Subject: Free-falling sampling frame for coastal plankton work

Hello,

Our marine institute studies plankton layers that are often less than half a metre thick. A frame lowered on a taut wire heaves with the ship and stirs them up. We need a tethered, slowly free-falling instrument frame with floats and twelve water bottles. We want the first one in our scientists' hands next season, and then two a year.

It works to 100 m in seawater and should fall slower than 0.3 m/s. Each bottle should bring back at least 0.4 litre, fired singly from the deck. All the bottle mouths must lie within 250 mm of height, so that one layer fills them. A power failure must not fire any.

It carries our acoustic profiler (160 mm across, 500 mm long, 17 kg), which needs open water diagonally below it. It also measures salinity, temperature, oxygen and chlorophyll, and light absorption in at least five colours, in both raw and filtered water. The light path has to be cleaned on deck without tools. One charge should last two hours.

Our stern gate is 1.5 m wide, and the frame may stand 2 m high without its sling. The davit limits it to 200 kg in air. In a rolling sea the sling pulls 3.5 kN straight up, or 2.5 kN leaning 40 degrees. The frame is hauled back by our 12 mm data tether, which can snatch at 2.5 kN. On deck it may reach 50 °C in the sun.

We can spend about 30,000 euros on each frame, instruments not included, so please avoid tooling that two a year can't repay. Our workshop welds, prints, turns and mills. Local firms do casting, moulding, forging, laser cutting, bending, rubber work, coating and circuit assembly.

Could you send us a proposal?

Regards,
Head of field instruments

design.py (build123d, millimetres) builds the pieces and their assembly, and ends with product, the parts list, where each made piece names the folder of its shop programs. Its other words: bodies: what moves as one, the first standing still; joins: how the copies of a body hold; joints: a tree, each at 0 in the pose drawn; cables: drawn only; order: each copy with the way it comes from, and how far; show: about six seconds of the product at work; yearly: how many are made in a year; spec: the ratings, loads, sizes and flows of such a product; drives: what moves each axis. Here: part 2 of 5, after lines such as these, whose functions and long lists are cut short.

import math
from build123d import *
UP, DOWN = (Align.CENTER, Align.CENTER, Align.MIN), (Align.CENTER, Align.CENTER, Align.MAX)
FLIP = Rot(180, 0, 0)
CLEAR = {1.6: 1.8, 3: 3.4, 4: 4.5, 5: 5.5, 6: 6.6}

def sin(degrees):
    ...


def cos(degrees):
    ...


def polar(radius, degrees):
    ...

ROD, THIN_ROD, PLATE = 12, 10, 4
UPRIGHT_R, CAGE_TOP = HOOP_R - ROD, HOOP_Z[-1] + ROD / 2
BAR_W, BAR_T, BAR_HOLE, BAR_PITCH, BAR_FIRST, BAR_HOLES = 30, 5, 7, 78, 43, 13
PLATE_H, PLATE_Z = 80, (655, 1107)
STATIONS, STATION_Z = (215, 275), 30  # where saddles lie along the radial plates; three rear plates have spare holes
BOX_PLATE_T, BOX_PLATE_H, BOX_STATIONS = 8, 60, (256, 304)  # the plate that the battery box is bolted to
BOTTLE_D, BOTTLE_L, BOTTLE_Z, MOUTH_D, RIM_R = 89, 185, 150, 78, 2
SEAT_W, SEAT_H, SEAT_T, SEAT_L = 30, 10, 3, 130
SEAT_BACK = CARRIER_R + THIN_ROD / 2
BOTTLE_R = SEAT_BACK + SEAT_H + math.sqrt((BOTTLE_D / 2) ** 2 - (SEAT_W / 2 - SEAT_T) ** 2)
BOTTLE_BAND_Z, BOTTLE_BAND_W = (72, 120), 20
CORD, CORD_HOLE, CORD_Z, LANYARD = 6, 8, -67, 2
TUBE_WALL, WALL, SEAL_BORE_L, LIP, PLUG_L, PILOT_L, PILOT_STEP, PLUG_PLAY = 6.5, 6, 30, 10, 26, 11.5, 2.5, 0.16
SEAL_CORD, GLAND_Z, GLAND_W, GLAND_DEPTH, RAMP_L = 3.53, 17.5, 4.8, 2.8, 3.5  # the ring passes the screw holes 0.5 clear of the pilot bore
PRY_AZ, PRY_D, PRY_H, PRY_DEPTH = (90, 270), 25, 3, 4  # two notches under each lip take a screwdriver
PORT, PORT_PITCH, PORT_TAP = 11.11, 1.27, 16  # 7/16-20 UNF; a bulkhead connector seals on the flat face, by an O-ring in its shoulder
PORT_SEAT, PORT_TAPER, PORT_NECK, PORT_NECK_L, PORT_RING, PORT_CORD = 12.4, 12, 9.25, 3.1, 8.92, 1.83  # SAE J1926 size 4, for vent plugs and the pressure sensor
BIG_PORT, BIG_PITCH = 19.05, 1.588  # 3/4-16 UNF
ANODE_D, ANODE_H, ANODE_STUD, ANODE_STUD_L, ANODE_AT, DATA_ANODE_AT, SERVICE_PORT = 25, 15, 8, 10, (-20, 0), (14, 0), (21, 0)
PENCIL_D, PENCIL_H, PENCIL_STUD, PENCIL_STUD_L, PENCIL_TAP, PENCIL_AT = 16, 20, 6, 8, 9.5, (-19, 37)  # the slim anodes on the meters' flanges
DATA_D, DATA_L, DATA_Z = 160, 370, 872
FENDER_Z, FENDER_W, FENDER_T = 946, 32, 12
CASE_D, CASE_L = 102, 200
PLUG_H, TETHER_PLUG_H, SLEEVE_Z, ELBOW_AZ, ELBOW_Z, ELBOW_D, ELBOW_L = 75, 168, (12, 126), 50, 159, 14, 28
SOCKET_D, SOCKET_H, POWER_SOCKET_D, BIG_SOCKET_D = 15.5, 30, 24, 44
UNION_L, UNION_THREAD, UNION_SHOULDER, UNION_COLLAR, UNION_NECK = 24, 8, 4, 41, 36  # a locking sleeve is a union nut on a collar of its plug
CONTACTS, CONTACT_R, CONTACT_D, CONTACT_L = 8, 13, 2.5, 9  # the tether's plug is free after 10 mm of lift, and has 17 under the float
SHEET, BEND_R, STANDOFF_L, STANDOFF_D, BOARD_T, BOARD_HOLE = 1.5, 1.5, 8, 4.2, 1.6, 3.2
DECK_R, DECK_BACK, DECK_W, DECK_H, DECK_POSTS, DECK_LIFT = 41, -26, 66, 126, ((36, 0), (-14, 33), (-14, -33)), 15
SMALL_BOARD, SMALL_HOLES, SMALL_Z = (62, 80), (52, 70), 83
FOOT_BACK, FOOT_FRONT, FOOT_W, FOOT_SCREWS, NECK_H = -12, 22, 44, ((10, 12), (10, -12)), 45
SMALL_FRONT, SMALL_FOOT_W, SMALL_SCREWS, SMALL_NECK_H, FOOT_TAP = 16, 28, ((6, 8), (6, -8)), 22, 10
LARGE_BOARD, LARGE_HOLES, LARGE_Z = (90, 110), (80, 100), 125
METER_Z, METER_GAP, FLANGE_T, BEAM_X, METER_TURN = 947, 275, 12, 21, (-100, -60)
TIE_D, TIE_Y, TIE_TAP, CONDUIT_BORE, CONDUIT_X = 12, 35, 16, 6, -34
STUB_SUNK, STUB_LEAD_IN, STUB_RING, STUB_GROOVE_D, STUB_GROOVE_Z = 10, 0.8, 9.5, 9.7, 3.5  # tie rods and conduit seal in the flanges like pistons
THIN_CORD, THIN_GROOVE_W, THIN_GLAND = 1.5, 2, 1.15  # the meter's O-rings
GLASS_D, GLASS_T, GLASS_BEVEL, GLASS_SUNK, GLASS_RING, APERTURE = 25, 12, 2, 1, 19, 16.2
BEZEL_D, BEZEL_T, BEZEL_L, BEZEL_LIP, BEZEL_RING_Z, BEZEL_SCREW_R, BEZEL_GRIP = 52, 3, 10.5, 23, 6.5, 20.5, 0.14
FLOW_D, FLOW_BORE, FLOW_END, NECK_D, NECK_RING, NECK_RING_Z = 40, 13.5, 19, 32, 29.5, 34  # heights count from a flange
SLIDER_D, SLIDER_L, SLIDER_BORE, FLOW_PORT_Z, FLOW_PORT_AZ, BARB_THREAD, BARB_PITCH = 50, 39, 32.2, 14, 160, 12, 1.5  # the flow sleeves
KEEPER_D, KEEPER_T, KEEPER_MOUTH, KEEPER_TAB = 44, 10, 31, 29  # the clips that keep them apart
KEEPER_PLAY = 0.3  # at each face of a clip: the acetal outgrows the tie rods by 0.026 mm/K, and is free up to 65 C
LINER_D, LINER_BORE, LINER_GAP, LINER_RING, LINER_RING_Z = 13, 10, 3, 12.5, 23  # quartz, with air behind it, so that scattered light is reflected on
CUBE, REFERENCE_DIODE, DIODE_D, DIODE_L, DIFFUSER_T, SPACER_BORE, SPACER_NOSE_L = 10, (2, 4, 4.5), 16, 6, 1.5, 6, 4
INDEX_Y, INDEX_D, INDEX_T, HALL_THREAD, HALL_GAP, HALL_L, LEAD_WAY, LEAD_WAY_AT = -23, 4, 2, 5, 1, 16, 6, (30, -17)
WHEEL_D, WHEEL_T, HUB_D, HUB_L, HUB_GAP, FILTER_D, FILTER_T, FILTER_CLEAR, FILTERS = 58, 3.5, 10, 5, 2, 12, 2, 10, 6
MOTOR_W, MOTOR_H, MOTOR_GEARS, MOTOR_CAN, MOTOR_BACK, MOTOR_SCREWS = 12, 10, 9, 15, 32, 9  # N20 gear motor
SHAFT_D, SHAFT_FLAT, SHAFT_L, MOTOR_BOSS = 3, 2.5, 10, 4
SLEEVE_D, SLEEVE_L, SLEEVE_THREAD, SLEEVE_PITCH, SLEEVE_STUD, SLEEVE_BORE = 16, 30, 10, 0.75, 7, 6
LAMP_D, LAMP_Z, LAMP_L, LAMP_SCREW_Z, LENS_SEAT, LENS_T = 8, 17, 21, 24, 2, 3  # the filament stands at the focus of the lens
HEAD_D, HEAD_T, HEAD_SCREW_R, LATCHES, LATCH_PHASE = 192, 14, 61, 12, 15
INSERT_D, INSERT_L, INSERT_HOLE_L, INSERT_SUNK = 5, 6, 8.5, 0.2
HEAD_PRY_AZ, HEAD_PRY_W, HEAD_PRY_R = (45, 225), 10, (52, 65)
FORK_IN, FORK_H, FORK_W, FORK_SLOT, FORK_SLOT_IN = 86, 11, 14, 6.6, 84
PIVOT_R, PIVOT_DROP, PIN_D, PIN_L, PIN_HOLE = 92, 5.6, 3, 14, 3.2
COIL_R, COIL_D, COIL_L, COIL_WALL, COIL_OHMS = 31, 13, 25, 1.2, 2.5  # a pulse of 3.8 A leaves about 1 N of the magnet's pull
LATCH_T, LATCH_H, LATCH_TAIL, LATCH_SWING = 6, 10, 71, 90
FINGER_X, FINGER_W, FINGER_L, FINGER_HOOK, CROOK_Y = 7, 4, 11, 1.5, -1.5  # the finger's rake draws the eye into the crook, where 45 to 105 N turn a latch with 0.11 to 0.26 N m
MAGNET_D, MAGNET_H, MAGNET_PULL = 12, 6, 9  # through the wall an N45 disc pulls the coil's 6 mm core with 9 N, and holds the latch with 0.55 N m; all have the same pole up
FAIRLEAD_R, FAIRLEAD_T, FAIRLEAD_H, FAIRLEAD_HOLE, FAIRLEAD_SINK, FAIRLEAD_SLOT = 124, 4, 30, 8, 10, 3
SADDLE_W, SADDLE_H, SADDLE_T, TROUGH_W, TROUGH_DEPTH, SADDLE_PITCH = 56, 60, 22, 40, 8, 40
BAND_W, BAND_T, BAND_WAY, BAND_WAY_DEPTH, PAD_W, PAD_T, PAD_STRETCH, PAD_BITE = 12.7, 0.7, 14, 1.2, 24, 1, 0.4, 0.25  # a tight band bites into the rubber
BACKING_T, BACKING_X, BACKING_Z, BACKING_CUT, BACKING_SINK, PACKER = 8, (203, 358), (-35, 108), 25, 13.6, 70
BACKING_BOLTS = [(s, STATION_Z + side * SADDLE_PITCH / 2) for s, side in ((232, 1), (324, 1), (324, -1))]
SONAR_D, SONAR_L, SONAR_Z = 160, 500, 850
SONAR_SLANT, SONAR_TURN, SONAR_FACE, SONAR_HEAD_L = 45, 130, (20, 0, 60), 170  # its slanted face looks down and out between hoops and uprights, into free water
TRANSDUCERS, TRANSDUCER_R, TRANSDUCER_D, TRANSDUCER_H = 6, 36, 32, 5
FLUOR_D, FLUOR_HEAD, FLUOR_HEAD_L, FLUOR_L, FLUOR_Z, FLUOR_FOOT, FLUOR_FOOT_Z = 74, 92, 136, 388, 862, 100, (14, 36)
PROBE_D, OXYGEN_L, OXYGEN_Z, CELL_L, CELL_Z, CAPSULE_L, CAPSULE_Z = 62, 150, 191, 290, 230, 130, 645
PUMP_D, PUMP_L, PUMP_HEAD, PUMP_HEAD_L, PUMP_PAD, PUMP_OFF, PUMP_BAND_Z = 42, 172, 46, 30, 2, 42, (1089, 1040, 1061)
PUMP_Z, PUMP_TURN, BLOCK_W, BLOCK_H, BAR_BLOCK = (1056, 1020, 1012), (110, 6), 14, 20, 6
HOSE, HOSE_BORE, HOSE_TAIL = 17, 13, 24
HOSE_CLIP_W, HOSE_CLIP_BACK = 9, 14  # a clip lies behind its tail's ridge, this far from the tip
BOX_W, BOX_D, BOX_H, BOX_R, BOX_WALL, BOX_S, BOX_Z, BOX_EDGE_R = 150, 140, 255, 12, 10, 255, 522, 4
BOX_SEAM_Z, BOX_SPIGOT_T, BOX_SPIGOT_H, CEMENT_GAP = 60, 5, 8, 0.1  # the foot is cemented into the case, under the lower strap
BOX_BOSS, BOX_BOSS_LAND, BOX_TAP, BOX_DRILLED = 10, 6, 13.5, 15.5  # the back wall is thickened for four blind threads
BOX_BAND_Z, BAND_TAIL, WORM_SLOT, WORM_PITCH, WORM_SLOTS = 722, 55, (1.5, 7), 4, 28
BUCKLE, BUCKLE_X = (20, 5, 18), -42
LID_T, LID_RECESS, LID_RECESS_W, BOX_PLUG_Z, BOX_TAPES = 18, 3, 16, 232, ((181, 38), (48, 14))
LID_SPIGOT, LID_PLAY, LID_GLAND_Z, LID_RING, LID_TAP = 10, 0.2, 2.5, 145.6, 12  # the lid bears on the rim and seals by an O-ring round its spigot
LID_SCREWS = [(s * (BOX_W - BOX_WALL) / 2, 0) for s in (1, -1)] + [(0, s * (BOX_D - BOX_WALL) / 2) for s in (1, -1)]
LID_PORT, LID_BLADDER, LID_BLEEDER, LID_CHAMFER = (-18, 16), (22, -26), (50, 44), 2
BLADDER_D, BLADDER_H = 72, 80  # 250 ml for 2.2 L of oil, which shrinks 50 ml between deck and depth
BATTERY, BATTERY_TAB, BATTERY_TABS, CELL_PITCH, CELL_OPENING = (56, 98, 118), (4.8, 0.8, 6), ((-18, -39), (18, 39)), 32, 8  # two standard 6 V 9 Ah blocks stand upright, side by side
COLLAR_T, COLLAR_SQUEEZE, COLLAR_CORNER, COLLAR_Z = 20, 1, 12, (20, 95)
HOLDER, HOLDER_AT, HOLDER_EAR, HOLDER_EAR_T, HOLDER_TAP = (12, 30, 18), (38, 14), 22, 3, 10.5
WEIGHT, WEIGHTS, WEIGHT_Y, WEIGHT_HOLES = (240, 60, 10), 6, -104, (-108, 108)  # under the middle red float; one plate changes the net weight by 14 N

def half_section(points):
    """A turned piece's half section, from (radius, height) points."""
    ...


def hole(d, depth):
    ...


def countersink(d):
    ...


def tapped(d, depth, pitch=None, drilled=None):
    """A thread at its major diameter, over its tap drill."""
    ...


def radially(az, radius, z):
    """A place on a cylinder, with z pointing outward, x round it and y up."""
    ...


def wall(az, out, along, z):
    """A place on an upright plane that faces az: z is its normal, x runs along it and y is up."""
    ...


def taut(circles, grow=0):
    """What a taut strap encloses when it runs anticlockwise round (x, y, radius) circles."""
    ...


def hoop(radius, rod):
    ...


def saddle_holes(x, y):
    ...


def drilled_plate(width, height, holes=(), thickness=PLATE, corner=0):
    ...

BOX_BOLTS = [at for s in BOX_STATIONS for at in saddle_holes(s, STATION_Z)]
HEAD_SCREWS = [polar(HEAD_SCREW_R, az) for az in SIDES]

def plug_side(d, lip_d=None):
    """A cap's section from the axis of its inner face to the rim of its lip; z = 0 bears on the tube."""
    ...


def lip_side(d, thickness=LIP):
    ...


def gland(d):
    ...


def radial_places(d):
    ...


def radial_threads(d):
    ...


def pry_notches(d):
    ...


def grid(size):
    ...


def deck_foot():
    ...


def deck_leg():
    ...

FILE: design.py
def chassis_foot(front, width, screws):
    with BuildSketch() as foot:
        with Locations((front, 0)):
            Rectangle(front - FOOT_BACK - SHEET - BEND_R, width, align=(Align.MAX, Align.CENTER))
        fillet(foot.vertices().group_by(Axis.X)[-1], 3)
        with Locations(list(screws)):
            Circle(CLEAR[4] / 2, mode=Mode.SUBTRACT)
    return foot.sketch


def chassis_leg(width, neck, board, holes, z):
    half, low, top = board[0] / 2 + 3, z - board[1] / 2 - 3, z + board[1] / 2 + 3
    side = [(width / 2, SHEET + BEND_R), (width / 2, neck), (half, low), (half, top)]
    with BuildSketch() as leg:
        Polygon(*side, *[(-x, y) for x, y in side[::-1]], align=None)
        fillet([v for v in leg.vertices() if v.Y > neck - 1], 3)
        with Locations([(x, y + z) for x, y in grid(holes)]):
            Circle(STANDOFF_D / 2, mode=Mode.SUBTRACT)
    return leg.sketch


def large_chassis():
    return chassis_foot(FOOT_FRONT, FOOT_W, FOOT_SCREWS), chassis_leg(FOOT_W, NECK_H, LARGE_BOARD, LARGE_HOLES, LARGE_Z), FOOT_BACK, FOOT_W


def small_chassis():
    return chassis_foot(SMALL_FRONT, SMALL_FOOT_W, SMALL_SCREWS), chassis_leg(SMALL_FOOT_W, SMALL_NECK_H, SMALL_BOARD, SMALL_HOLES, SMALL_Z), FOOT_BACK, SMALL_FOOT_W


def angle_bracket(foot, leg, back, width):
    with BuildPart() as bracket:
        extrude(foot, SHEET, dir=(0, 0, 1))
        extrude(wall(0, back, 0, 0) * leg, SHEET, dir=(1, 0, 0))
        with BuildSketch(Plane.XZ):
            with Locations((back + SHEET + BEND_R, SHEET + BEND_R)):
                Circle(SHEET + BEND_R)
                Circle(BEND_R, mode=Mode.SUBTRACT)
                Rectangle(10, 10, align=(Align.MAX, Align.MAX), mode=Mode.INTERSECT)
        extrude(amount=width / 2, both=True)
    return bracket.part


def make_optics_chassis():
    return angle_bracket(deck_foot(), deck_leg(), DECK_BACK, DECK_W)


def make_board_chassis():
    return angle_bracket(*large_chassis())


def make_release_chassis():
    return angle_bracket(*small_chassis())


def circuit_board(size, holes):
    with BuildPart() as board:
        with BuildSketch():
            Rectangle(*size)
            with Locations(grid(holes)):
                Circle(BOARD_HOLE / 2, mode=Mode.SUBTRACT)
        extrude(amount=BOARD_T)
    return board.part


def make_data_board():
    return circuit_board(LARGE_BOARD, LARGE_HOLES)


def make_ctd_board():
    return circuit_board(LARGE_BOARD, LARGE_HOLES)


def make_release_board():
    return circuit_board(SMALL_BOARD, SMALL_HOLES)


def make_lamp_board():
    return circuit_board(SMALL_BOARD, SMALL_HOLES)


def make_detector_board():
    return circuit_board(SMALL_BOARD, SMALL_HOLES)


# ---- Absorption meter ----

TIE_AT, BEAM_AT, CONDUIT_AT = [(0, TIE_Y), (0, -TIE_Y)], [(BEAM_X, 0)], [(CONDUIT_X, 0)]
FLANGE_THROUGH, STUB_SEAT = FLANGE_T + PLUG_L, TIE_D + 0.1
# Rows of (places, diameter, depth) in a flange's wet face
FLANGE_HOLES = [(BEAM_AT, GLASS_D + 0.2, GLASS_SUNK), (BEAM_AT, APERTURE, FLANGE_THROUGH), (TIE_AT + CONDUIT_AT, STUB_SEAT, STUB_SUNK), (TIE_AT, CLEAR[6], FLANGE_THROUGH), (CONDUIT_AT, CONDUIT_BORE + 1, FLANGE_THROUGH)]
BEZEL_SCREWS = [polar(BEZEL_SCREW_R, az) for az in (60, 180, 300)]
POST_TAP, BEZEL_TAP, BEZEL_SINK = 7.5, 8.5, 6.9


def make_meter_flange():
    with BuildPart() as flange:
        revolve(half_section(plug_side(CASE_D) + lip_side(CASE_D, FLANGE_T)), Axis.Z)
        revolve(gland(CASE_D), Axis.Z, mode=Mode.SUBTRACT)
        radial_threads(CASE_D)
        pry_notches(CASE_D)
        for places, d, depth in FLANGE_HOLES:
            with Locations([(x, y, FLANGE_T) for x, y in places]):
                hole(d, depth)
        with BuildSketch(Plane.XY.offset(FLANGE_T - GLASS_SUNK)):  # the sea presses the window's O-ring against the inner wall of this groove
            with Locations(BEAM_AT):
                Circle(GLASS_RING / 2 + THIN_GROOVE_W)
                Circle(GLASS_RING / 2, mode=Mode.SUBTRACT)
        extrude(amount=-THIN_GLAND, mode=Mode.SUBTRACT)
        with Locations([(x, y, FLANGE_T) for x, y in TIE_AT + CONDUIT_AT]):
            countersink(STUB_SEAT + 2 * STUB_LEAD_IN)
        with Locations([(BEAM_X + x, y, FLANGE_T) for x, y in BEZEL_SCREWS]):
            tapped(3, BEZEL_TAP)
        with Locations((*PENCIL_AT, FLANGE_T)):
            tapped(PENCIL_STUD, PENCIL_TAP)
        with Locations([Pos(x, y, -PLUG_L) * FLIP for x, y in DECK_POSTS]):
            tapped(3, POST_TAP)
    return flange.part


TIE_L = METER_GAP + 2 * STUB_SUNK
CONDUIT_L = TIE_L - 0.4


def thin_groove(r, floor, z):
    """An O-ring groove about z in a turned section, from its upper edge to its lower."""
    return [(r, z + THIN_GROOVE_W / 2), (floor, z + THIN_GROOVE_W / 2), (floor, z - THIN_GROOVE_W / 2), (r, z - THIN_GROOVE_W / 2)]


def both_ends(end):
    return half_section(end + [(r, -z) for r, z in end[::-1]])


def stub_nose(length):
    return [(TIE_D / 2 - 0.5, length / 2), (TIE_D / 2, length / 2 - 0.5)]


def stub_rod(length, bore=0):
    return both_ends([(bore / 2, length / 2), *stub_nose(length), *thin_groove(TIE_D / 2, STUB_GROOVE_D / 2, length / 2 - STUB_GROOVE_Z)])


def make_tie_rod():
    with BuildPart() as tie:
        revolve(stub_rod(TIE_L), Axis.Z)
        with Locations(Pos(0, 0, TIE_L / 2), FLIP * Pos(0, 0, TIE_L / 2)):
            tapped(6, TIE_TAP)
    return tie.part


def make_conduit():
    with BuildPart() as conduit:
        revolve(stub_rod(CONDUIT_L, CONDUIT_BORE), Axis.Z)
    return conduit.part


GLASS_FACE, NECK_GROOVE_R = GLASS_T - GLASS_SUNK, SLIDER_BORE / 2 - THIN_GLAND
BEVEL_Z = GLASS_FACE - GLASS_BEVEL
BEZEL_BORE = [(GLASS_D / 2 + 0.3, 0), ((GLASS_D - BEZEL_GRIP) / 2, 0.8), ((GLASS_D - BEZEL_GRIP) / 2, BEVEL_Z + BEZEL_GRIP / 2), (BEZEL_LIP / 2, BEVEL_Z + (GLASS_D - BEZEL_LIP) / 2), (BEZEL_LIP / 2, BEZEL_L)]
BEZEL_NOSE = [(NECK_D / 2 - 1, BEZEL_L), (NECK_D / 2, BEZEL_L - 1)]


def make_window_ring():
    """A window is pressed into it up to the bevel, and its screws draw that down on the O-ring; a flow sleeve seals on its nose."""
    with BuildPart() as ring:
        revolve(half_section([*BEZEL_BORE, *BEZEL_NOSE, *thin_groove(NECK_D / 2, NECK_GROOVE_R, BEZEL_RING_Z), (NECK_D / 2, BEZEL_T), (BEZEL_D / 2, BEZEL_T), (BEZEL_D / 2, 0)]), Axis.Z)
        with Locations([(x, y, BEZEL_T) for x, y in BEZEL_SCREWS]):
            hole(CLEAR[3], BEZEL_T)
            countersink(BEZEL_SINK)
    return ring.part


BARB_TAP, BARB_DRILLED = 14, 17
SLIDER_PORT_Z = FLOW_PORT_Z - BEZEL_T
SLIDER_MOUTH = [(SLIDER_BORE / 2 + 0.5, 0), (SLIDER_BORE / 2, 1)]


def make_flow_sleeve():
    """Its port reaches past the window's face, so that air and silt leave with the flow."""
    with BuildPart() as sleeve:
        revolve(half_section([*SLIDER_MOUTH[::-1], (SLIDER_D / 2, 0), (SLIDER_D / 2, SLIDER_L), *[(r, SLIDER_L - z) for r, z in SLIDER_MOUTH]]), Axis.Z)
        with Locations(radially(0, SLIDER_D / 2, SLIDER_PORT_Z)):
            tapped(BARB_THREAD, BARB_TAP, BARB_PITCH, BARB_DRILLED)
    return sleeve.part


FLOW_L, LINER_L = METER_GAP - 2 * FLOW_END, METER_GAP - 2 * (GLASS_FACE + LINER_GAP)
KEEPER_Z = BEZEL_T + SLIDER_L + KEEPER_PLAY
FLOW_SHOULDER, LINER_GROOVE_R = METER_GAP / 2 - KEEPER_Z - KEEPER_T - KEEPER_PLAY, LINER_D / 2 + THIN_GLAND
FLOW_NECK = [(NECK_D / 2 - 1, FLOW_L / 2), (NECK_D / 2, FLOW_L / 2 - 1), (NECK_D / 2, FLOW_SHOULDER), (FLOW_D / 2, FLOW_SHOULDER)]


def make_flow_tube():
    """With both clips pulled, the sleeves slide back 10 mm on its necks, 2 mm clear of the windows, and it lifts out sideways."""
    bore = thin_groove(FLOW_BORE / 2, LINER_GROOVE_R, METER_GAP / 2 - LINER_RING_Z)[::-1] + [(FLOW_BORE / 2, FLOW_L / 2)]
    with BuildPart() as tube:
        revolve(both_ends(bore + FLOW_NECK[:2] + thin_groove(NECK_D / 2, NECK_GROOVE_R, METER_GAP / 2 - NECK_RING_Z) + FLOW_NECK[2:]), Axis.Z)
    return tube.part


def make_sleeve_clip():
    """Snaps onto a neck of the flow tube from +x, with 0.5 of barb a side."""
    with BuildPart() as clip:
        with BuildSketch() as outline:
            Circle(KEEPER_D / 2)
            Rectangle(KEEPER_TAB, KEEPER_T, align=(Align.MIN, Align.CENTER))
            Circle(SLIDER_BORE / 2, mode=Mode.SUBTRACT)
            Rectangle(KEEPER_D, KEEPER_MOUTH, align=(Align.MAX, Align.CENTER), mode=Mode.SUBTRACT)
            with Locations((-NECK_D / 3, 0)):
                Rectangle(KEEPER_D, KEEPER_D, align=(Align.MAX, Align.CENTER), mode=Mode.SUBTRACT)
            fillet(outline.vertices().group_by(Axis.X)[0] + outline.vertices().group_by(Axis.X)[-1], 1.5)
        extrude(amount=KEEPER_T)
    return clip.part


def make_flow_liner():
    with BuildPart() as liner:
        Cylinder(LINER_D / 2, LINER_L)
        Cylinder(LINER_BORE / 2, LINER_L, mode=Mode.SUBTRACT)
    return liner.part


SPACER_Z = GLASS_SUNK + DIFFUSER_T + DIODE_L
SPACER_L = FLANGE_THROUGH + DECK_LIFT - SPACER_Z
SPACER_TOP = SPACER_L + SPACER_NOSE_L
SPACER_NOSE = [(SLEEVE_THREAD / 2 - 0.5, SPACER_TOP), (SLEEVE_THREAD / 2, SPACER_TOP - 0.5), (SLEEVE_THREAD / 2, SPACER_L), (DIODE_D / 2, SPACER_L)]


def make_detector_tube():
    """Stands under the deck and keeps the photodiode and its diffuser against the window; its nose leads the wires through the deck."""
    with BuildPart() as tube:
        revolve(half_section([(SPACER_BORE / 2, 0), (SPACER_BORE / 2, SPACER_TOP), *SPACER_NOSE, (DIODE_D / 2, 0)]), Axis.Z)
    return tube.part


FILTER_AT = [polar(BEAM_X, 360 * k / FILTERS) for k in range(FILTERS)]
WHEEL_BORE, WHEEL_TOP = SHAFT_D + 0.02, WHEEL_T + HUB_L
WHEEL_OUTSIDE = [(WHEEL_D / 2 - 0.3, 0), (WHEEL_D / 2, 0.3), (WHEEL_D / 2, WHEEL_T - 0.3), (WHEEL_D / 2 - 0.3, WHEEL_T), (HUB_D / 2, WHEEL_T), (HUB_D / 2, WHEEL_TOP - 0.3), (HUB_D / 2 - 0.3, WHEEL_TOP)]
HUB_SCREW_Z = WHEEL_T + HUB_L / 2


def make_filter_wheel():
    with BuildPart() as wheel:
        revolve(half_section([(WHEEL_BORE / 2, 0), *WHEEL_OUTSIDE, (WHEEL_BORE / 2, WHEEL_TOP)]), Axis.Z)
        with Locations([(x, y, WHEEL_T) for x, y in FILTER_AT]):
            hole(FILTER_D + 0.1, FILTER_T)
            hole(FILTER_CLEAR, WHEEL_T)
        with Locations((0, INDEX_Y, WHEEL_T)):
            hole(INDEX_D + 0.1, INDEX_T)
        with Locations(radially(90, HUB_D / 2, HUB_SCREW_Z)):
            hole(3, HUB_D / 2)
    return wheel.part


SLEEVE_RELIEF, SLEEVE_RELIEF_W, LAMP_BORE = 8.8, 1.5, LAMP_D + 0.1
SLEEVE_OUTSIDE = [(SLEEVE_THREAD / 2 - 0.6, -SLEEVE_STUD), (SLEEVE_THREAD / 2, 0.6 - SLEEVE_STUD), (SLEEVE_THREAD / 2, 0), (SLEEVE_D / 2, 0), (SLEEVE_D / 2, SLEEVE_L - 0.5), (SLEEVE_D / 2 - 0.5, SLEEVE_L)]


def make_lamp_sleeve():
    with BuildPart() as sleeve:
        revolve(half_section([(SLEEVE_BORE / 2, -SLEEVE_STUD), *SLEEVE_OUTSIDE, (LAMP_BORE / 2, SLEEVE_L), (LAMP_BORE / 2, LENS_SEAT), (SLEEVE_BORE / 2, LENS_SEAT)]), Axis.Z)
        with BuildSketch():
            Circle(SLEEVE_D / 2)
            Circle(SLEEVE_RELIEF / 2, mode=Mode.SUBTRACT)
        extrude(amount=-SLEEVE_RELIEF_W, mode=Mode.SUBTRACT)
        with Locations(radially(0, SLEEVE_D / 2, LAMP_SCREW_Z)):
            hole(3, SLEEVE_D / 2)
    return sleeve.part


def make_wheel_motor():
    end = -MOTOR_GEARS - MOTOR_CAN
    with BuildPart() as motor:
        Box(MOTOR_W, MOTOR_H, 1.5, align=DOWN)  # front plate
        with Locations((0, 0, 1 - MOTOR_GEARS)):
            Box(MOTOR_W, MOTOR_H, 1, align=DOWN)
        with Locations([(s * (MOTOR_W / 2 - 1.1), s * (1.1 - MOTOR_H / 2), -0.5) for s in (1, -1)]):
            Cylinder(1, MOTOR_GEARS - 1, align=DOWN)  # posts between the plates
        with Locations((-1.8, -1.8, 0.8 - MOTOR_GEARS)):
            Cylinder(2.9, 3.2, align=UP)  # a middle gear
        Cylinder(MOTOR_BOSS / 2, 0.8, align=UP)
        Cylinder(SHAFT_D / 2 + 0.03, 4, mode=Mode.SUBTRACT)
        with GridLocations(MOTOR_SCREWS, 0, 2, 1):
            Cylinder(0.8, 4, mode=Mode.SUBTRACT)
        with BuildSketch(Plane.XY.offset(-MOTOR_GEARS)):
            Circle(MOTOR_W / 2)
            Rectangle(MOTOR_W + 1, MOTOR_H, mode=Mode.INTERSECT)
        extrude(amount=-MOTOR_CAN)
        with Locations((0, 0, end)):
            Cylinder(2.5, MOTOR_BACK + end - 3, align=DOWN)  # rear bearing
        with Locations((0, 0, end - 2)):
            Box(MOTOR_W, MOTOR_H, 1, align=DOWN)  # encoder board
        with Locations((0, 0, -MOTOR_BACK)):
            Cylinder(3.8, 3, align=UP)  # encoder magnet
    return motor.part


def make_wheel_shaft():
    with BuildPart() as shaft:
        with Locations((0, 0, -4.5)):
            Cylinder(SHAFT_D / 2, SHAFT_L + 4.5, align=UP)
            Cylinder(3.3, 2.8, align=UP)  # last gear
        with Locations((0, SHAFT_D / 2 - SHAFT_FLAT, 1)):
            Box(SHAFT_D, SHAFT_D, SHAFT_L, align=(Align.CENTER, Align.MAX, Align.MIN), mode=Mode.SUBTRACT)
    return shaft.part


def disc(d, height):
    with BuildPart() as piece:
        Cylinder(d / 2, height, align=UP)
    return piece.part


def lathed(points):
    with BuildPart() as piece:
        revolve(half_section(points), Axis.Z)
    return piece.part


def make_window():
    r = GLASS_D / 2
    return lathed([(0, 0), (r, 0), (r, GLASS_T - GLASS_BEVEL), (r - GLASS_BEVEL, GLASS_T), (0, GLASS_T)])


def make_optical_filter():
    return disc(FILTER_D, FILTER_T)


def make_lamp():
    return lathed([(0, -5), (1.5, -4.6), (2.5, -3), (2.5, 0), (LAMP_D / 2, 0), (LAMP_D / 2, LAMP_L), (0, LAMP_L)])


def make_lens():
    with BuildPart() as lens:
        Cylinder(LAMP_D / 2, LENS_T, align=UP)
        with Locations((0, 0, LENS_T)):
            Sphere(0.75 * LAMP_D, align=DOWN, mode=Mode.INTERSECT)
    return lens.part


def make_beam_splitter():
    with BuildPart() as cube:
        Box(CUBE, CUBE, CUBE, align=UP)
    return cube.part


def make_reference_diode():
    with BuildPart() as diode:
        Box(*REFERENCE_DIODE, align=(Align.MIN, Align.CENTER, Align.CENTER))
    return diode.part


def make_diffuser():
    return disc(DIODE_D, DIFFUSER_T)


def make_photodiode():
    return disc(DIODE_D, DIODE_L)


def make_index_magnet():
    return disc(INDEX_D, INDEX_T)


HALL_STUD = SHEET + HUB_GAP + HUB_L - HALL_GAP


def make_index_switch():
    r = HALL_THREAD / 2
    return hex_fitting([(0, -HALL_STUD), (r, -HALL_STUD), (r, HALL_L - 3), (1.5, HALL_L), (0, HALL_L)], 8, 3)


DECK_POST_M = 3  # both threads, major diameter
DECK_POST_PITCH = 0.5  # thread pitch
DECK_POST_L = 15  # length of the hexagon, the height that it gives
DECK_POST_STUD = 6  # stud length
DECK_POST_AF = 5.5  # width across flats
DECK_POST_DEPTH = 6  # female thread depth


def make_deck_post_standoff():
    up, down = (Align.CENTER, Align.CENTER, Align.MIN), (Align.CENTER, Align.CENTER, Align.MAX)
    with BuildPart() as standoff:
        Cylinder(0.59 * DECK_POST_AF, DECK_POST_L, align=up)
        chamfer(standoff.edges().filter_by(GeomType.CIRCLE), 0.08 * DECK_POST_AF)  # turned ends, which cut the hexagon's corners
        with BuildSketch():
            RegularPolygon(DECK_POST_AF / 2, 6, major_radius=False, rotation=30)
        extrude(amount=DECK_POST_L, mode=Mode.INTERSECT)
        with Locations((0, 0, DECK_POST_L)):
            Cylinder(DECK_POST_M / 2, DECK_POST_DEPTH, align=down, mode=Mode.SUBTRACT)  # female thread, at its major diameter
        Cylinder(DECK_POST_M / 2 - 0.65 * DECK_POST_PITCH, 1.5 * DECK_POST_PITCH, align=down)  # undercut
        with Locations((0, 0, -1.5 * DECK_POST_PITCH)):
            Cylinder(DECK_POST_M / 2, DECK_POST_STUD - 1.5 * DECK_POST_PITCH, align=down)  # stud
        chamfer(standoff.edges().group_by(Axis.Z)[0], 0.6 * DECK_POST_PITCH)
    return standoff.part


def tail(z):
    """The outside of a hose tail that starts at z."""
    r = HOSE_BORE / 2
    return [(r, z), (r, z + HOSE_TAIL - 8), (r + 0.7, z + HOSE_TAIL - 8), (r - 0.5, z + HOSE_TAIL)]


def make_hose_barb():
    with BuildPart() as barb:
        revolve(half_section([(4, -8), (BARB_THREAD / 2, -8), (BARB_THREAD / 2, 0), *tail(6), (4, 6 + HOSE_TAIL)]), Axis.Z)
        with BuildSketch():
            RegularPolygon(8, 6, major_radius=False)
            Circle(4, mode=Mode.SUBTRACT)
        extrude(amount=6)
    return barb.part


# ---- Release ----

HEAD_OUTSIDE = [(HEAD_D / 2, HEAD_T + FORK_H), (FORK_IN, HEAD_T + FORK_H), (FORK_IN, HEAD_T), (0, HEAD_T)]
COIL_POCKET, PIVOT_Z = PLUG_L + HEAD_T - COIL_WALL, HEAD_T + PIVOT_DROP
LATCH_AZ = [LATCH_PHASE + 360 * k / LATCHES - 180 for k in range(LATCHES)]


def make_release_head():
    """Drawn forks up; it hangs the other way."""
    with BuildPart() as head:
        revolve(half_section(plug_side(CASE_D, HEAD_D) + HEAD_OUTSIDE), Axis.Z)
        revolve(gland(CASE_D), Axis.Z, mode=Mode.SUBTRACT)
        with BuildSketch(Plane.XY.offset(HEAD_T)):
            Circle(HEAD_D / 2 + 2)
            Circle(FORK_IN - 2, mode=Mode.SUBTRACT)
            with PolarLocations(PIVOT_R, LATCHES, LATCH_PHASE):
                Rectangle(24, FORK_W, mode=Mode.SUBTRACT)
        extrude(amount=FORK_H, mode=Mode.SUBTRACT)
        with BuildSketch(Plane.XY.offset(-1)):
            with PolarLocations(FORK_SLOT_IN + 10, LATCHES, LATCH_PHASE):
                SlotCenterToCenter(20, FORK_SLOT)
        extrude(amount=HEAD_T + FORK_H + 2, mode=Mode.SUBTRACT)
        with Locations([wall(az + 90, FORK_W / 2, -PIVOT_R, PIVOT_Z) for az in LATCH_AZ]):
            hole(PIN_HOLE, FORK_W)
        with Locations([Pos(*polar(COIL_R, az), -PLUG_L) * FLIP for az in LATCH_AZ]):
            hole(COIL_D + 0.1, COIL_POCKET)
        with Locations([(x, y, HEAD_T) for x, y in HEAD_SCREWS]):
            hole(6, HEAD_T)
        with Locations([Pos(x, y, -PLUG_L) * FLIP for x, y in SMALL_SCREWS]):
            tapped(4, FOOT_TAP)
        with Locations(radial_places(CASE_D)):
            hole(INSERT_D, INSERT_HOLE_L)
        with BuildSketch():  # pry slots under the tube's end
            with PolarLocations(sum(HEAD_PRY_R) / 2, len(HEAD_PRY_AZ), HEAD_PRY_AZ[0]):
                SlotCenterToCenter(HEAD_PRY_R[1] - HEAD_PRY_R[0], HEAD_PRY_W)
        extrude(amount=PRY_H, mode=Mode.SUBTRACT)
    return head.part


MAGNET_X, LOOP_X, LOOP_Y = COIL_R - PIVOT_R, FINGER_X - LANYARD / 2, CROOK_Y - LANYARD / 2


def make_latch():
    """The lanyards' eye lies behind the finger, just under the pivot's line; let go, it turns the finger outward and slips off."""
    top, notch, nose, seat = LATCH_H / 2, MAGNET_D / 2 + 0.1, FINGER_X + FINGER_W, PIVOT_DROP - MAGNET_H
    with BuildPart() as latch:
        with BuildSketch() as outline:
            Polygon((-LATCH_TAIL, top), (-LATCH_TAIL, -top), (3, -top), (4, CROOK_Y), (FINGER_X, CROOK_Y), (FINGER_X - FINGER_HOOK, -FINGER_L), (nose, -FINGER_L), (nose, top),
                    (MAGNET_X + notch, top), (MAGNET_X + notch, seat), (MAGNET_X - notch, seat), (MAGNET_X - notch, top), align=None)
            fillet([v for v in outline.vertices() if v.X > 0], 1)
            Circle(PIN_D / 2, mode=Mode.SUBTRACT)
        extrude(amount=LATCH_T)
    return latch.part


FAIRLEAD_Z = LOOP_Y - PIVOT_Z + (FAIRLEAD_HOLE - LANYARD) / 2  # a lanyard lies on the bottom of its hole

FAIRLEAD_MOUTHS = [radially(az, FAIRLEAD_R, FAIRLEAD_Z) * side * Pos(0, 0, FAIRLEAD_T / 2) for az in LATCH_AZ for side in (Pos(), FLIP)]


FAIRLEAD_REACH = FAIRLEAD_H + FAIRLEAD_Z + FAIRLEAD_HOLE / 2


def fairlead_slot():
    """The way in from the ring's lower edge to the top of a hole; it lies on the side from which the lanyards pull away."""
    with BuildSketch() as slot:
        Circle(FAIRLEAD_REACH)
        Circle(FAIRLEAD_REACH - FAIRLEAD_SLOT, mode=Mode.SUBTRACT)
        with Locations((0, -1)):
            Rectangle(FAIRLEAD_H, FAIRLEAD_H, align=(Align.MIN, Align.MIN), mode=Mode.INTERSECT)
    return slot.sketch


def make_fairlead_ring():
    half = FAIRLEAD_REACH / 2
    with BuildPart() as ring:
        Cylinder(FAIRLEAD_R + FAIRLEAD_T / 2, FAIRLEAD_H, align=DOWN)
        Cylinder(FAIRLEAD_R - FAIRLEAD_T / 2, FAIRLEAD_H, align=DOWN, mode=Mode.SUBTRACT)
        for az in LATCH_AZ:
            extrude(wall(az + math.degrees(half / FAIRLEAD_R), FAIRLEAD_R, -half, -FAIRLEAD_H) * fairlead_slot(), FAIRLEAD_T, both=True, mode=Mode.SUBTRACT)
        with Locations(FAIRLEAD_MOUTHS[::2]):
            hole(FAIRLEAD_HOLE, FAIRLEAD_T + 1)
        with Locations(FAIRLEAD_MOUTHS):
            countersink(FAIRLEAD_SINK)
    return ring.part


def make_trigger_coil():
    return disc(COIL_D, COIL_L)


def make_trigger_magnet():
    return disc(MAGNET_D, MAGNET_H)


# ---- Saddles, pads and bands ----


def make_saddle():
    floor = TROUGH_W / 2 - TROUGH_DEPTH
    with BuildPart() as saddle:
        Box(SADDLE_W, SADDLE_H, SADDLE_T, align=UP)
        extrude(half_section([(-TROUGH_W / 2, SADDLE_T), (-floor, SADDLE_T - TROUGH_DEPTH), (floor, SADDLE_T - TROUGH_DEPTH), (TROUGH_W / 2, SADDLE_T)]), SADDLE_H, both=True, mode=Mode.SUBTRACT)
        Box(SADDLE_W, BAND_WAY, BAND_WAY_DEPTH, align=UP, mode=Mode.SUBTRACT)
        with Locations(saddle_holes(0, 0)):
            Cylinder(3, SADDLE_T, align=UP, mode=Mode.SUBTRACT)
    return saddle.part


def stand(d):
    """From a saddle's back to the axis of the padded housing that it carries."""
    return SADDLE_T + math.sqrt((d / 2 + PAD_T - PAD_BITE) ** 2 - (TROUGH_W / 2) ** 2)


def make_backing_board():
    (x0, x1), (y0, y1) = BACKING_X, BACKING_Z
    with BuildPart() as board:
        with BuildSketch() as outline:
            Polygon((x0 + BACKING_CUT, y0), (x1, y0), (x1, y1), (x0, y1), (x0, y0 + BACKING_CUT), align=None)
            fillet(outline.vertices(), 2)
            with Locations(BACKING_BOLTS + saddle_holes(STATIONS[1], STATION_Z)):
                Circle(CLEAR[6] / 2, mode=Mode.SUBTRACT)
        extrude(amount=BACKING_T)
        with Locations([(x, y, BACKING_T) for x, y in saddle_holes(STATIONS[1], STATION_Z)]):
            countersink(BACKING_SINK)
    return board.part


def make_packer():
    return drilled_plate(PACKER, 2 * STATION_Z, saddle_holes(0, STATION_Z), BACKING_T)


PUMP_R = PUMP_D / 2 + PUMP_PAD


def make_rod_block():
    """Between a pump at the origin and a round upright on -x."""
    with BuildPart() as block:
        with BuildSketch():
            with Locations((2.5 - PUMP_OFF, 0)):
                Rectangle(PUMP_OFF / 2, BLOCK_W, align=(Align.MIN, Align.CENTER))
            Circle(PUMP_R, mode=Mode.SUBTRACT)
            with Locations((-PUMP_OFF, 0)):
                Circle(ROD / 2, mode=Mode.SUBTRACT)
        extrude(amount=BLOCK_H)
    return block.part


def make_bar_block():
    """Between a pump at the origin and a flat upright on -x."""
    with BuildPart() as block:
        with BuildSketch():
            with Locations((-PUMP_R - BAR_BLOCK, 0)):
                Rectangle(2 * BAR_BLOCK + 2, BAR_W - 2, align=(Align.MIN, Align.CENTER))
            Circle(PUMP_R, mode=Mode.SUBTRACT)
        extrude(amount=BLOCK_H)
    return block.part


def rubber_sleeve(d, thickness=PAD_T, width=PAD_W):
    with BuildPart() as pad:
        Cylinder(d / 2 + thickness, width)
        Cylinder((d - PAD_STRETCH) / 2, width, mode=Mode.SUBTRACT)
    return pad.part


def make_data_fender():
    """A rubber strip round the data unit; it ends on each side of the saddle, which lies on -x."""
    with BuildPart() as fender:
        Cylinder(DATA_D / 2 + FENDER_T, FENDER_W, align=UP)
        Cylinder(DATA_D / 2, FENDER_W, align=UP, mode=Mode.SUBTRACT)
        Box(DATA_D, SADDLE_W + 10, FENDER_W, align=(Align.MAX, Align.CENTER, Align.MIN), mode=Mode.SUBTRACT)
    return fender.part


def worm_screw(circle, az, worm, along=0):
    x, y, r = circle
    with Locations(Pos(x, y) * Rot(0, 0, az) * Pos(r + worm / 2 - 0.5, along) * Rot(90, 0, 0)):
        Cylinder(worm / 2, 1.75 * worm)
        Cylinder(0.375 * worm, 2.75 * worm)


def band_clamp(circles, screw_az, width=BAND_W, worm=8, second_az=None):
    """A worm-drive band round the circles, with its screw on the first of them; two bands in a row have a second screw beyond the last."""
    with BuildPart() as band:
        extrude(taut(circles, BAND_T), width / 2, both=True)
        worm_screw(circles[0], screw_az, worm)
        if second_az:
            worm_screw(circles[-1], second_az, worm, 2 * worm)
        extrude(taut(circles), width / 2, both=True, mode=Mode.SUBTRACT)
    return band.part


def saddle_band(d):
    back = BAND_WAY_DEPTH - stand(d)
    return band_clamp([(0, 0, d / 2 + PAD_T - PAD_BITE), (back, SADDLE_W / 2, 0), (back, -SADDLE_W / 2, 0)], 35)


def make_bottle_band():
    back = SEAT_BACK - BOTTLE_R
    return band_clamp([(0, 0, BOTTLE_D / 2), (back, SEAT_W / 2, 0), (back, -SEAT_W / 2, 0)], 75, BOTTLE_BAND_W)


def make_rod_band():
    return band_clamp([(0, 0, PUMP_R - PAD_BITE), (-PUMP_OFF, 0, ROD / 2)], 75, worm=6)


def make_bar_band():
    back = -PUMP_R - BAR_BLOCK - BAR_T
    return band_clamp([(0, 0, PUMP_R - PAD_BITE), (back, BAR_W / 2, 0), (back, -BAR_W / 2, 0)], 75, worm=6)


def make_hose_clip():
    r = HOSE / 2 - PAD_BITE
    with BuildPart() as clip:
        Cylinder(r + BAND_T, HOSE_CLIP_W)
        worm_screw((0, 0, r), 0, 7)
        Cylinder(r, HOSE_CLIP_W, mode=Mode.SUBTRACT)
    return clip.part


BOX_BACK = BOX_D / 2 + BOX_BOSS
BOX_N = BOX_PLATE_T - PLATE / 2 + BOX_BACK  # from the plane of the post and the upright to the box's middle
BOX_CORNERS = [(sx * (BOX_W / 2 - BOX_R), sy * (BOX_D / 2 - BOX_R)) for sx, sy in ((1, -1), (1, 1), (-1, 1), (-1, -1))]


def make_box_band():
    """A safety band round the box and the upright, clear above the battery plate, along which x runs."""
    circles = [(BOX_S + x, BOX_N + y, BOX_R + PAD_T - PAD_BITE) for x, y in BOX_CORNERS[1:]] + [(UPRIGHT_R, 0, ROD / 2)]
    run = taut(circles).edges().filter_by(GeomType.LINE).sort_by(Axis.X)[-1]
    az = math.degrees(math.atan(-(run % 0).X / (run % 0).Y))
    with BuildPart() as band:
        add(band_clamp(circles, 80, second_az=az))
        with BuildSketch(Pos(run.center()) * wall(az, 0, 0, 0)):
            with GridLocations(WORM_PITCH, 0, WORM_SLOTS, 1):
                Rectangle(*WORM_SLOT)
        extrude(amount=2 * BAND_T, both=True, mode=Mode.SUBTRACT)
        with Locations((UPRIGHT_R + (ROD + BAND_T) / 2, 0)):
            Box(BAND_TAIL, BAND_T, BAND_W, align=(Align.MIN, Align.CENTER, Align.CENTER))  # the spare end
    return band.part


# ---- Battery box ----


def box_ring(outer, inner, radius, inner_radius, height):
    with BuildPart() as ring:
        with BuildSketch():
            RectangleRounded(*outer, radius)
            RectangleRounded(*inner, inner_radius, mode=Mode.SUBTRACT)
        extrude(amount=height)
    return ring.part


BOX_ROOM, BOX_ROOM_R = (BOX_W - 2 * BOX_WALL, BOX_D - 2 * BOX_WALL), 12
BOX_PLUGS = [wall(0, BOX_W / 2, -25, BOX_PLUG_Z), wall(90, BOX_D / 2, 0, BOX_PLUG_Z)]
BOX_BOSS_Z = PLATE_Z[0] - BOX_Z
BOX_THREADS = [wall(-90, BOX_BACK, s - BOX_S, BOX_BOSS_Z + z) for s, z in BOX_BOLTS]
HOLDER_SCREW, LID_GLAND_W, BLEEDER_TAP = (HOLDER_AT[0], HOLDER_AT[1] + HOLDER_EAR), 4.5, 10


def in_room(inset):
    """The outline of the box's room, moved inward."""
    with BuildSketch() as outline:
        RectangleRounded(BOX_ROOM[0] - 2 * inset, BOX_ROOM[1] - 2 * inset, BOX_ROOM_R - inset)
    return outline.sketch


def boss_outline():
    """The case's outline where its back rises to the face that lies on the battery plate."""
    ends = (BOX_STATIONS[0] - BOX_BOSS_LAND, BOX_STATIONS[1] + BOX_BOSS_LAND)
    return taut([(x, y, BOX_R) for x, y in BOX_CORNERS] + [(s - BOX_S, -BOX_BACK, 0) for s in ends])


def make_battery_case():
    with BuildPart() as case:
        with BuildSketch(Plane.XY.offset(BOX_SEAM_Z)):
            RectangleRounded(BOX_W, BOX_D, BOX_R)
        extrude(amount=BOX_H - BOX_SEAM_Z)
        extrude(Pos(0, 0, BOX_BOSS_Z) * boss_outline(), BOX_PLATE_H)
        extrude(in_room(0), BOX_H, mode=Mode.SUBTRACT)
        extrude(in_room(-BOX_SPIGOT_T - CEMENT_GAP), BOX_SEAM_Z + BOX_SPIGOT_H + CEMENT_GAP, mode=Mode.SUBTRACT)  # rebate for the foot
        chamfer(case.faces().sort_by(Axis.Z)[-1].inner_wires()[0].edges(), 1)  # lead-in for the lid's O-ring
        with Locations([(x, y, BOX_H) for x, y in LID_SCREWS]):
            tapped(4, LID_TAP)
        with Locations(BOX_PLUGS):
            hole(5, BOX_WALL)  # oil is pumped in at one and sampled or drained at the other
        with Locations(BOX_THREADS):
            tapped(6, BOX_TAP, drilled=BOX_DRILLED)
    return case.part


def make_case_foot():
    with BuildPart() as foot:
        with BuildSketch():
            RectangleRounded(BOX_W, BOX_D, BOX_R)
        extrude(amount=BOX_SEAM_Z)
        fillet(foot.edges().group_by(Axis.Z)[0], BOX_EDGE_R)
        extrude(Pos(0, 0, BOX_SEAM_Z) * in_room(-BOX_SPIGOT_T), BOX_SPIGOT_H)
        extrude(Pos(0, 0, BOX_WALL) * in_room(0), BOX_H, mode=Mode.SUBTRACT)
    return foot.part


def make_battery_lid():
    with BuildPart() as lid:
        with BuildSketch():
            RectangleRounded(BOX_W, BOX_D, BOX_R)
        extrude(amount=LID_T)
        chamfer(lid.edges().group_by(Axis.Z)[-1], LID_CHAMFER)
        extrude(in_room(LID_PLAY), -LID_SPIGOT)
        extrude(Pos(0, 0, -LID_GLAND_Z) * (in_room(0) - in_room(GLAND_DEPTH)), -LID_GLAND_W, mode=Mode.SUBTRACT)
        with BuildSketch(Plane.XY.offset(LID_T)):
            for x, y in LID_SCREWS:
                SlotCenterPoint((1.2 * x, 1.2 * y), (x, y), LID_RECESS_W)
        extrude(amount=-LID_RECESS, mode=Mode.SUBTRACT)
        with Locations([(x, y, LID_T) for x, y in LID_SCREWS]):
            hole(CLEAR[4], LID_T)
        with Locations([(x, y, LID_T) for x, y in (LID_PORT, LID_BLADDER)]):
            hole(PORT, LID_T + LID_SPIGOT)
        with Locations((*LID_BLEEDER, LID_T)):
            tapped(5, BLEEDER_TAP, drilled=LID_T + LID_SPIGOT)  # the last air leaves here, from the ceiling
        with Locations(Pos(*HOLDER_SCREW, -LID_SPIGOT) * FLIP):
            tapped(4, HOLDER_TAP)
    return lid.part


def make_lid_gasket():
    path = in_room(GLAND_DEPTH / 2).wire()
    with BuildPart() as ring:
        with BuildSketch(Plane(path @ 0, z_dir=path % 0)):
            Circle(SEAL_CORD / 2)
        sweep(path=path)
    return ring.part


def make_battery_collar():
    """Solid rubber; oil and air pass its cut corners."""
    with BuildPart() as collar:
        with BuildSketch() as outline:
            Rectangle(*[side + COLLAR_SQUEEZE for side in BOX_ROOM])
            chamfer(outline.vertices(), COLLAR_CORNER)
            RectangleRounded(2 * BATTERY[0] - COLLAR_SQUEEZE, BATTERY[1] - COLLAR_SQUEEZE, 3, mode=Mode.SUBTRACT)
        extrude(amount=COLLAR_T)
    return collar.part


def box_tape(width):
    return box_ring((BOX_W + 2 * PAD_T, BOX_D + 2 * PAD_T), (BOX_W, BOX_D), BOX_R + PAD_T, BOX_R, width)


def make_upper_strap():
    with BuildPart() as strap:
        add(box_tape(BOX_TAPES[0][1]))
        with Locations((3 - BOX_W / 2 + BOX_R / 2, 4 - BOX_D / 2)):
            Box(BOX_W, BOX_WALL, BOX_H, align=(Align.MIN, Align.MAX, Align.CENTER), mode=Mode.SUBTRACT)  # it ends on each side of the boss
    return strap.part


def make_lower_strap():
    width = BOX_TAPES[1][1]
    with BuildPart() as strap:
        with Locations((BUCKLE_X, BOX_D / 2, width / 2)):
            Box(*BUCKLE, align=(Align.CENTER, Align.MIN, Align.CENTER))
        fillet(strap.edges().group_by(Axis.Y)[-1], 1.5)
        add(box_tape(width))
    return strap.part


def make_battery():
    with BuildPart() as battery:
        with BuildSketch():
            RectangleRounded(*BATTERY[:2], 3)
        extrude(amount=BATTERY[2])
        with Locations((0, 0, BATTERY[2])):
            with Locations(list(BATTERY_TABS)):
                Box(*BATTERY_TAB, align=UP)  # F1 blade terminals
            with GridLocations(0, CELL_PITCH, 1, 3):
                hole(CELL_OPENING, 5)  # the cells open upward, into the oil
    return battery.part


def make_fuse_holder():
    with BuildPart() as holder:
        Box(*HOLDER, align=DOWN)
        with BuildSketch():
            SlotCenterPoint((0, HOLDER_EAR / 2), (0, HOLDER_EAR), HOLDER[0] - 1)
            with Locations((0, HOLDER_EAR)):
                Circle(CLEAR[4] / 2, mode=Mode.SUBTRACT)
        extrude(amount=-HOLDER_EAR_T)
    return holder.part


def make_compensator():
    r, top = BLADDER_D / 2, BLADDER_H
    return lathed([(2, -12), (PORT / 2, -12), (PORT / 2, 0), (12, 0), (12, 3), (r - 3, 3), (r, 6), *seam(r, 18), (r, top - 4), (r - 4, top), (0, top), (0, top - 3), (r - 3, top - 5), (r - 3, 7), (2, 7)])


def make_trim_weight():
    with BuildPart() as weight:
        Box(*WEIGHT, align=UP)
        fillet(weight.edges().filter_by(Axis.Z), 10)
        with Locations([(x, 0) for x in WEIGHT_HOLES]):
            Cylinder(CLEAR[6] / 2, WEIGHT[2], align=UP, mode=Mode.SUBTRACT)
    return weight.part


# ---- Bought instruments and connectors ----


def instrument(points):
    """A sealed instrument with a connector port in its top."""
    with BuildPart() as body:
        revolve(half_section(points), Axis.Z)
        with Locations((0, 0, points[-1][1])):
            hole(PORT, PORT_TAP)
    return body.part


def seam(r, z):
    return [(r, z - 0.6), (r - 0.6, z), (r, z + 0.6)]


def make_acoustic_profiler():
    r, face = SONAR_D / 2, Plane(SONAR_FACE, (0, 1, 0), (sin(SONAR_SLANT), 0, -cos(SONAR_SLANT)))
    with BuildPart() as sonar:
        add(instrument([(0, 0), (r - 12, 0), (r, 12), *seam(r, SONAR_HEAD_L), *seam(r, SONAR_L - 20), (r, SONAR_L - 2), (r - 2, SONAR_L), (0, SONAR_L)]))
        split(bisect_by=face, keep=Keep.BOTTOM)
        with BuildSketch(face):
            with PolarLocations(TRANSDUCER_R, TRANSDUCERS):
                Circle(TRANSDUCER_D / 2)
        extrude(amount=TRANSDUCER_H)
    return sonar.part


def make_fluorometer():
    r, head = FLUOR_D / 2, FLUOR_HEAD / 2
    low, high = FLUOR_FOOT_Z
    foot = [(head, low), (FLUOR_FOOT / 2, low), (FLUOR_FOOT / 2, high), (head, high)]
    with BuildPart() as meter:
        add(instrument([(0, 4), (20, 4), (22, 0), (head - 8, 0), (head, 8), *foot, (head, FLUOR_HEAD_L - 6), (r, FLUOR_HEAD_L), *seam(r, FLUOR_L - 18), (r, FLUOR_L - 2), (r - 2, FLUOR_L), (0, FLUOR_L)]))
        with Locations((0, 0, low)):
            with PolarLocations(head, 6, 30):
                Cylinder(3.5, 5, align=DOWN)  # screw heads under the end flange
    return meter.part


def make_oxygen_sensor():
    r = PROBE_D / 2
    return instrument([(0, 8), (8, 8), (8, 0), (15, 0), (18, 25), (r - 2, 25), (r, 27), *seam(r, 60), (r, OXYGEN_L - 8), (r - 8, OXYGEN_L), (0, OXYGEN_L)])


CELL_X, CELL_TOP = 42, 120


def make_conductivity_sensor():
    """A temperature probe beside a glass cell in its guard; water enters the cell from below."""
    r = PROBE_D / 2
    with BuildPart() as sensor:
        add(instrument([(0, 0), (1, 0), (1, 40), (8, 50), (8, 70), (r - 2, 75), (r, 77), *seam(r, CELL_L - 15), (r, CELL_L - 2), (r - 2, CELL_L), (0, CELL_L)]))
        with Locations((CELL_X, 0, 0)):
            Cylinder(12, CELL_TOP, align=UP)
            add(lathed([(0, CELL_TOP), *tail(CELL_TOP), (0, CELL_TOP + HOSE_TAIL)]))
            Cylinder(3.5, CELL_TOP + HOSE_TAIL, align=UP, mode=Mode.SUBTRACT)
    return sensor.part


def make_filter_capsule():
    r, half = PROBE_D / 2, CAPSULE_L / 2
    side = [(r, half - 10), (r - 8, half), *tail(half), (4.5, half + HOSE_TAIL), (4.5, half - 3), (r - 9, half - 3), (r - 3, half - 11)]
    return lathed(side + [(x, -z) for x, z in side[::-1]])


IMPELLER_D, IMPELLER_H, IMPELLER_PIN = 34, 14, 3
PUMP_TOP = PUMP_L + PUMP_HEAD_L


def make_pump_motor():
    r = PUMP_D / 2
    with BuildPart() as can:
        revolve(half_section([(0, 0), (r - 1, 0), (r, 1), *seam(r, 60), *seam(r, 115), (r, PUMP_L), (IMPELLER_PIN / 2, PUMP_L), (IMPELLER_PIN / 2, PUMP_L + IMPELLER_H + 1), (0, PUMP_L + IMPELLER_H + 1)]), Axis.Z)
        with Locations(FLIP):
            hole(PORT, PORT_TAP)
    return can.part


def make_pump_head():
    r, room = PUMP_HEAD / 2, IMPELLER_D / 2 + 2
    with BuildPart() as head:
        revolve(half_section([(room, 0), (r, 0), (r, PUMP_HEAD_L - 2), (r - 2, PUMP_HEAD_L), *tail(PUMP_HEAD_L), (4.5, PUMP_HEAD_L + HOSE_TAIL), (4.5, IMPELLER_H + 0.6), (room, IMPELLER_H + 0.6)]), Axis.Z)
        with Locations(radially(0, room + 1, 9)):
            Cylinder(HOSE_BORE / 2, 14, align=UP)  # outlet
        with Locations(radially(0, room + 15, 9)):
            hole(9, 18)
    return head.part


def make_pump_impeller():
    with BuildPart() as impeller:
        Cylinder(IMPELLER_D / 2, 6, align=UP)  # holds the coupling's magnets
        Cylinder(3, IMPELLER_H - 2, align=UP)
        with PolarLocations(11.5, 6):
            Box(10, 1.6, IMPELLER_H, rotation=(0, 0, 20), align=UP)
        Cylinder(IMPELLER_PIN / 2 + 0.04, IMPELLER_H, align=UP, mode=Mode.SUBTRACT)
    return impeller.part


PORT_STUD = [(PORT / 2, -12), (PORT / 2, -PORT_NECK_L), (PORT_NECK / 2, -PORT_NECK_L), (PORT_NECK / 2, 0)]


def make_pressure_sensor():
    return lathed([(1, -12), *PORT_STUD, (11, 0), (11, 48), (9, 50), (0, 50), (0, 0), (1, 0)])


def hex_fitting(points, flats, height):
    with BuildPart() as fitting:
        revolve(half_section(points), Axis.Z)
        with BuildSketch():
            RegularPolygon(flats / 2, 6, major_radius=False)
        extrude(amount=height)
    return fitting.part


def bulkhead(d, flats, pins, pin_d):
    with BuildPart() as socket:
        add(hex_fitting([(0, -13), (PORT / 2, -13), (PORT / 2, 0), (d / 2, 0), (d / 2, SOCKET_H - 1), (d / 2 - 1, SOCKET_H), (0, SOCKET_H)], flats, 6))
        with Locations((0, 0, SOCKET_H)):
            with PolarLocations(0.27 * d, pins):
                hole(pin_d, 10)
    return socket.part


def cable_plug(d, sleeve):
    r = sleeve / 2
    return lathed([(d / 2, 8), (r - 1, 8), (r, 9), (r, 42), (r - 3.5, 45), (r - 3.5, 56), (5, PLUG_H), (0, PLUG_H), (0, SOCKET_H), (d / 2, SOCKET_H)])


def make_bulkhead():
    return bulkhead(SOCKET_D, 19, 6, 2)


def make_cable_plug():
    return cable_plug(SOCKET_D, 23)


def make_power_bulkhead():
    """Larger than the instruments' connectors, so that the battery lead fits no other port."""
    return bulkhead(POWER_SOCKET_D, 25, 2, 4)


def make_power_plug():
    return cable_plug(POWER_SOCKET_D, 34)


UNION_FACE = UNION_THREAD + 2  # from a sleeve's mouth to the mating face


def make_tether_bulkhead():
    r, top = BIG_SOCKET_D / 2, SLEEVE_Z[0] + UNION_FACE
    with BuildPart() as socket:
        add(hex_fitting([(0, -17), (BIG_PORT / 2, -17), (BIG_PORT / 2, 0), (r, 0), (r, top - 1), (r - 1, top), (0, top)], 46, 8))
        with Locations((0, 0, top)):
            with PolarLocations(CONTACT_R, CONTACTS):
                hole(CONTACT_D, CONTACT_L + 1)
    return socket.part


def union_collar(z):
    """The collar and neck on which the sleeve that starts at z is captive."""
    shoulder, top = z + UNION_L - UNION_SHOULDER, z + UNION_L + 1
    return [(UNION_COLLAR / 2, z + UNION_FACE), (UNION_COLLAR / 2, shoulder), (UNION_NECK / 2, shoulder), (UNION_NECK / 2, top), (BIG_SOCKET_D / 2, top)]


def make_tether_plug():
    r, (low, high) = BIG_SOCKET_D / 2, SLEEVE_Z
    with BuildPart() as plug:
        add(lathed([(0, low + UNION_FACE), *union_collar(low), (r, 68), (14, 74), (14, 108), (r, 116), (r, high + UNION_FACE), *union_collar(high),
                    (r, TETHER_PLUG_H - 4), (r - 4, TETHER_PLUG_H), (0, TETHER_PLUG_H)]))
        with Locations(radially(ELBOW_AZ, 0, ELBOW_Z)):
            Cylinder(ELBOW_D / 2, ELBOW_L, align=UP)  # the tether leaves sideways, under the float
        with Locations((0, 0, low + UNION_FACE)):
            with PolarLocations(CONTACT_R, CONTACTS):
                Cylinder(CONTACT_D / 2, CONTACT_L, align=DOWN)
    return plug.part


def make_locking_sleeve():
    r, bore, shoulder = BIG_SOCKET_D / 2, UNION_NECK / 2 + 0.25, UNION_L - UNION_SHOULDER
    return lathed([(r, 0), (28, 0), (34, 8), (34, UNION_L - 2), (32, UNION_L), (bore, UNION_L), (bore, shoulder), (r, shoulder)])


def make_vent_plug():
    return hex_fitting([(0, -12), *PORT_STUD, (PORT_NECK / 2, 1), (0, 1)], 16, 6)


def anode(d, height, stud, stud_l):
    return lathed([(0, -stud_l), (stud / 2, -stud_l), (stud / 2, 0), (d / 2, 0), (d / 2, height - 3), (d / 2 - 2.5, height), (0, height)])


def make_anode():
    return anode(ANODE_D, ANODE_H, ANODE_STUD, ANODE_STUD_L)


def make_flange_anode():
    return anode(PENCIL_D, PENCIL_H, PENCIL_STUD, PENCIL_STUD_L)


# ---- Standard parts ----


def o_ring(bore, cord):
    return hoop((bore + cord) / 2, cord)


def shank(d, length):
    return [(0, -length), (0.4 * d, -length), (d / 2, 0.1 * d - length)]


def socket(flats, z, depth):
    with BuildSketch(Plane.XY.offset(z)) as key:
        RegularPolygon(flats / 2, 6, major_radius=False)
    extrude(key.sketch, -depth, mode=Mode.SUBTRACT)


def cap_screw(d, length):
    head, flats = {3: (5.5, 2.5), 4: (7, 3), 6: (10, 5)}[d]
    with BuildPart() as screw:
        revolve(half_section(shank(d, length) + [(d / 2, 0), (head / 2, 0), (head / 2, 0.9 * d), (0.45 * head, d), (0, d)]), Axis.Z)
        socket(flats, d, 0.55 * d)
    return screw.part


def pan_screw(d, length):
    head, high = {1.6: (3.2, 1.3), 3: (5.6, 2.4), 5: (9.5, 3.7)}[d]
    with BuildPart() as screw:
        revolve(half_section(shank(d, length) + [(d / 2, 0), (head / 2, 0), (head / 2, 0.45 * high), (0.29 * head, high), (0, high)]), Axis.Z)
        with Locations([Pos(0, 0, high) * Rot(0, 0, turn) for turn in (0, 90)]):
            Box(0.5 * head, 0.12 * head, 0.55 * high, align=DOWN, mode=Mode.SUBTRACT)
    return screw.part


def sunk_screw(d, length):
    with BuildPart() as screw:
        revolve(half_section(shank(d, length) + [(d / 2, -0.62 * d), (1.12 * d, 0), (0, 0)]), Axis.Z)
        socket({3: 2, 4: 2.5, 6: 4}[d], 0, 0.45 * d)
    return screw.part


def hex_bolt(length):
    return hex_fitting(shank(6, length) + [(3, 1), (0, 1)], 10, 4)


def set_screw(length):
    with BuildPart() as screw:
        revolve(half_section(shank(3, length) + [(1.5, 0), (0, 0)]), Axis.Z)
        socket(1.5, 0, 1.5)
    return screw.part
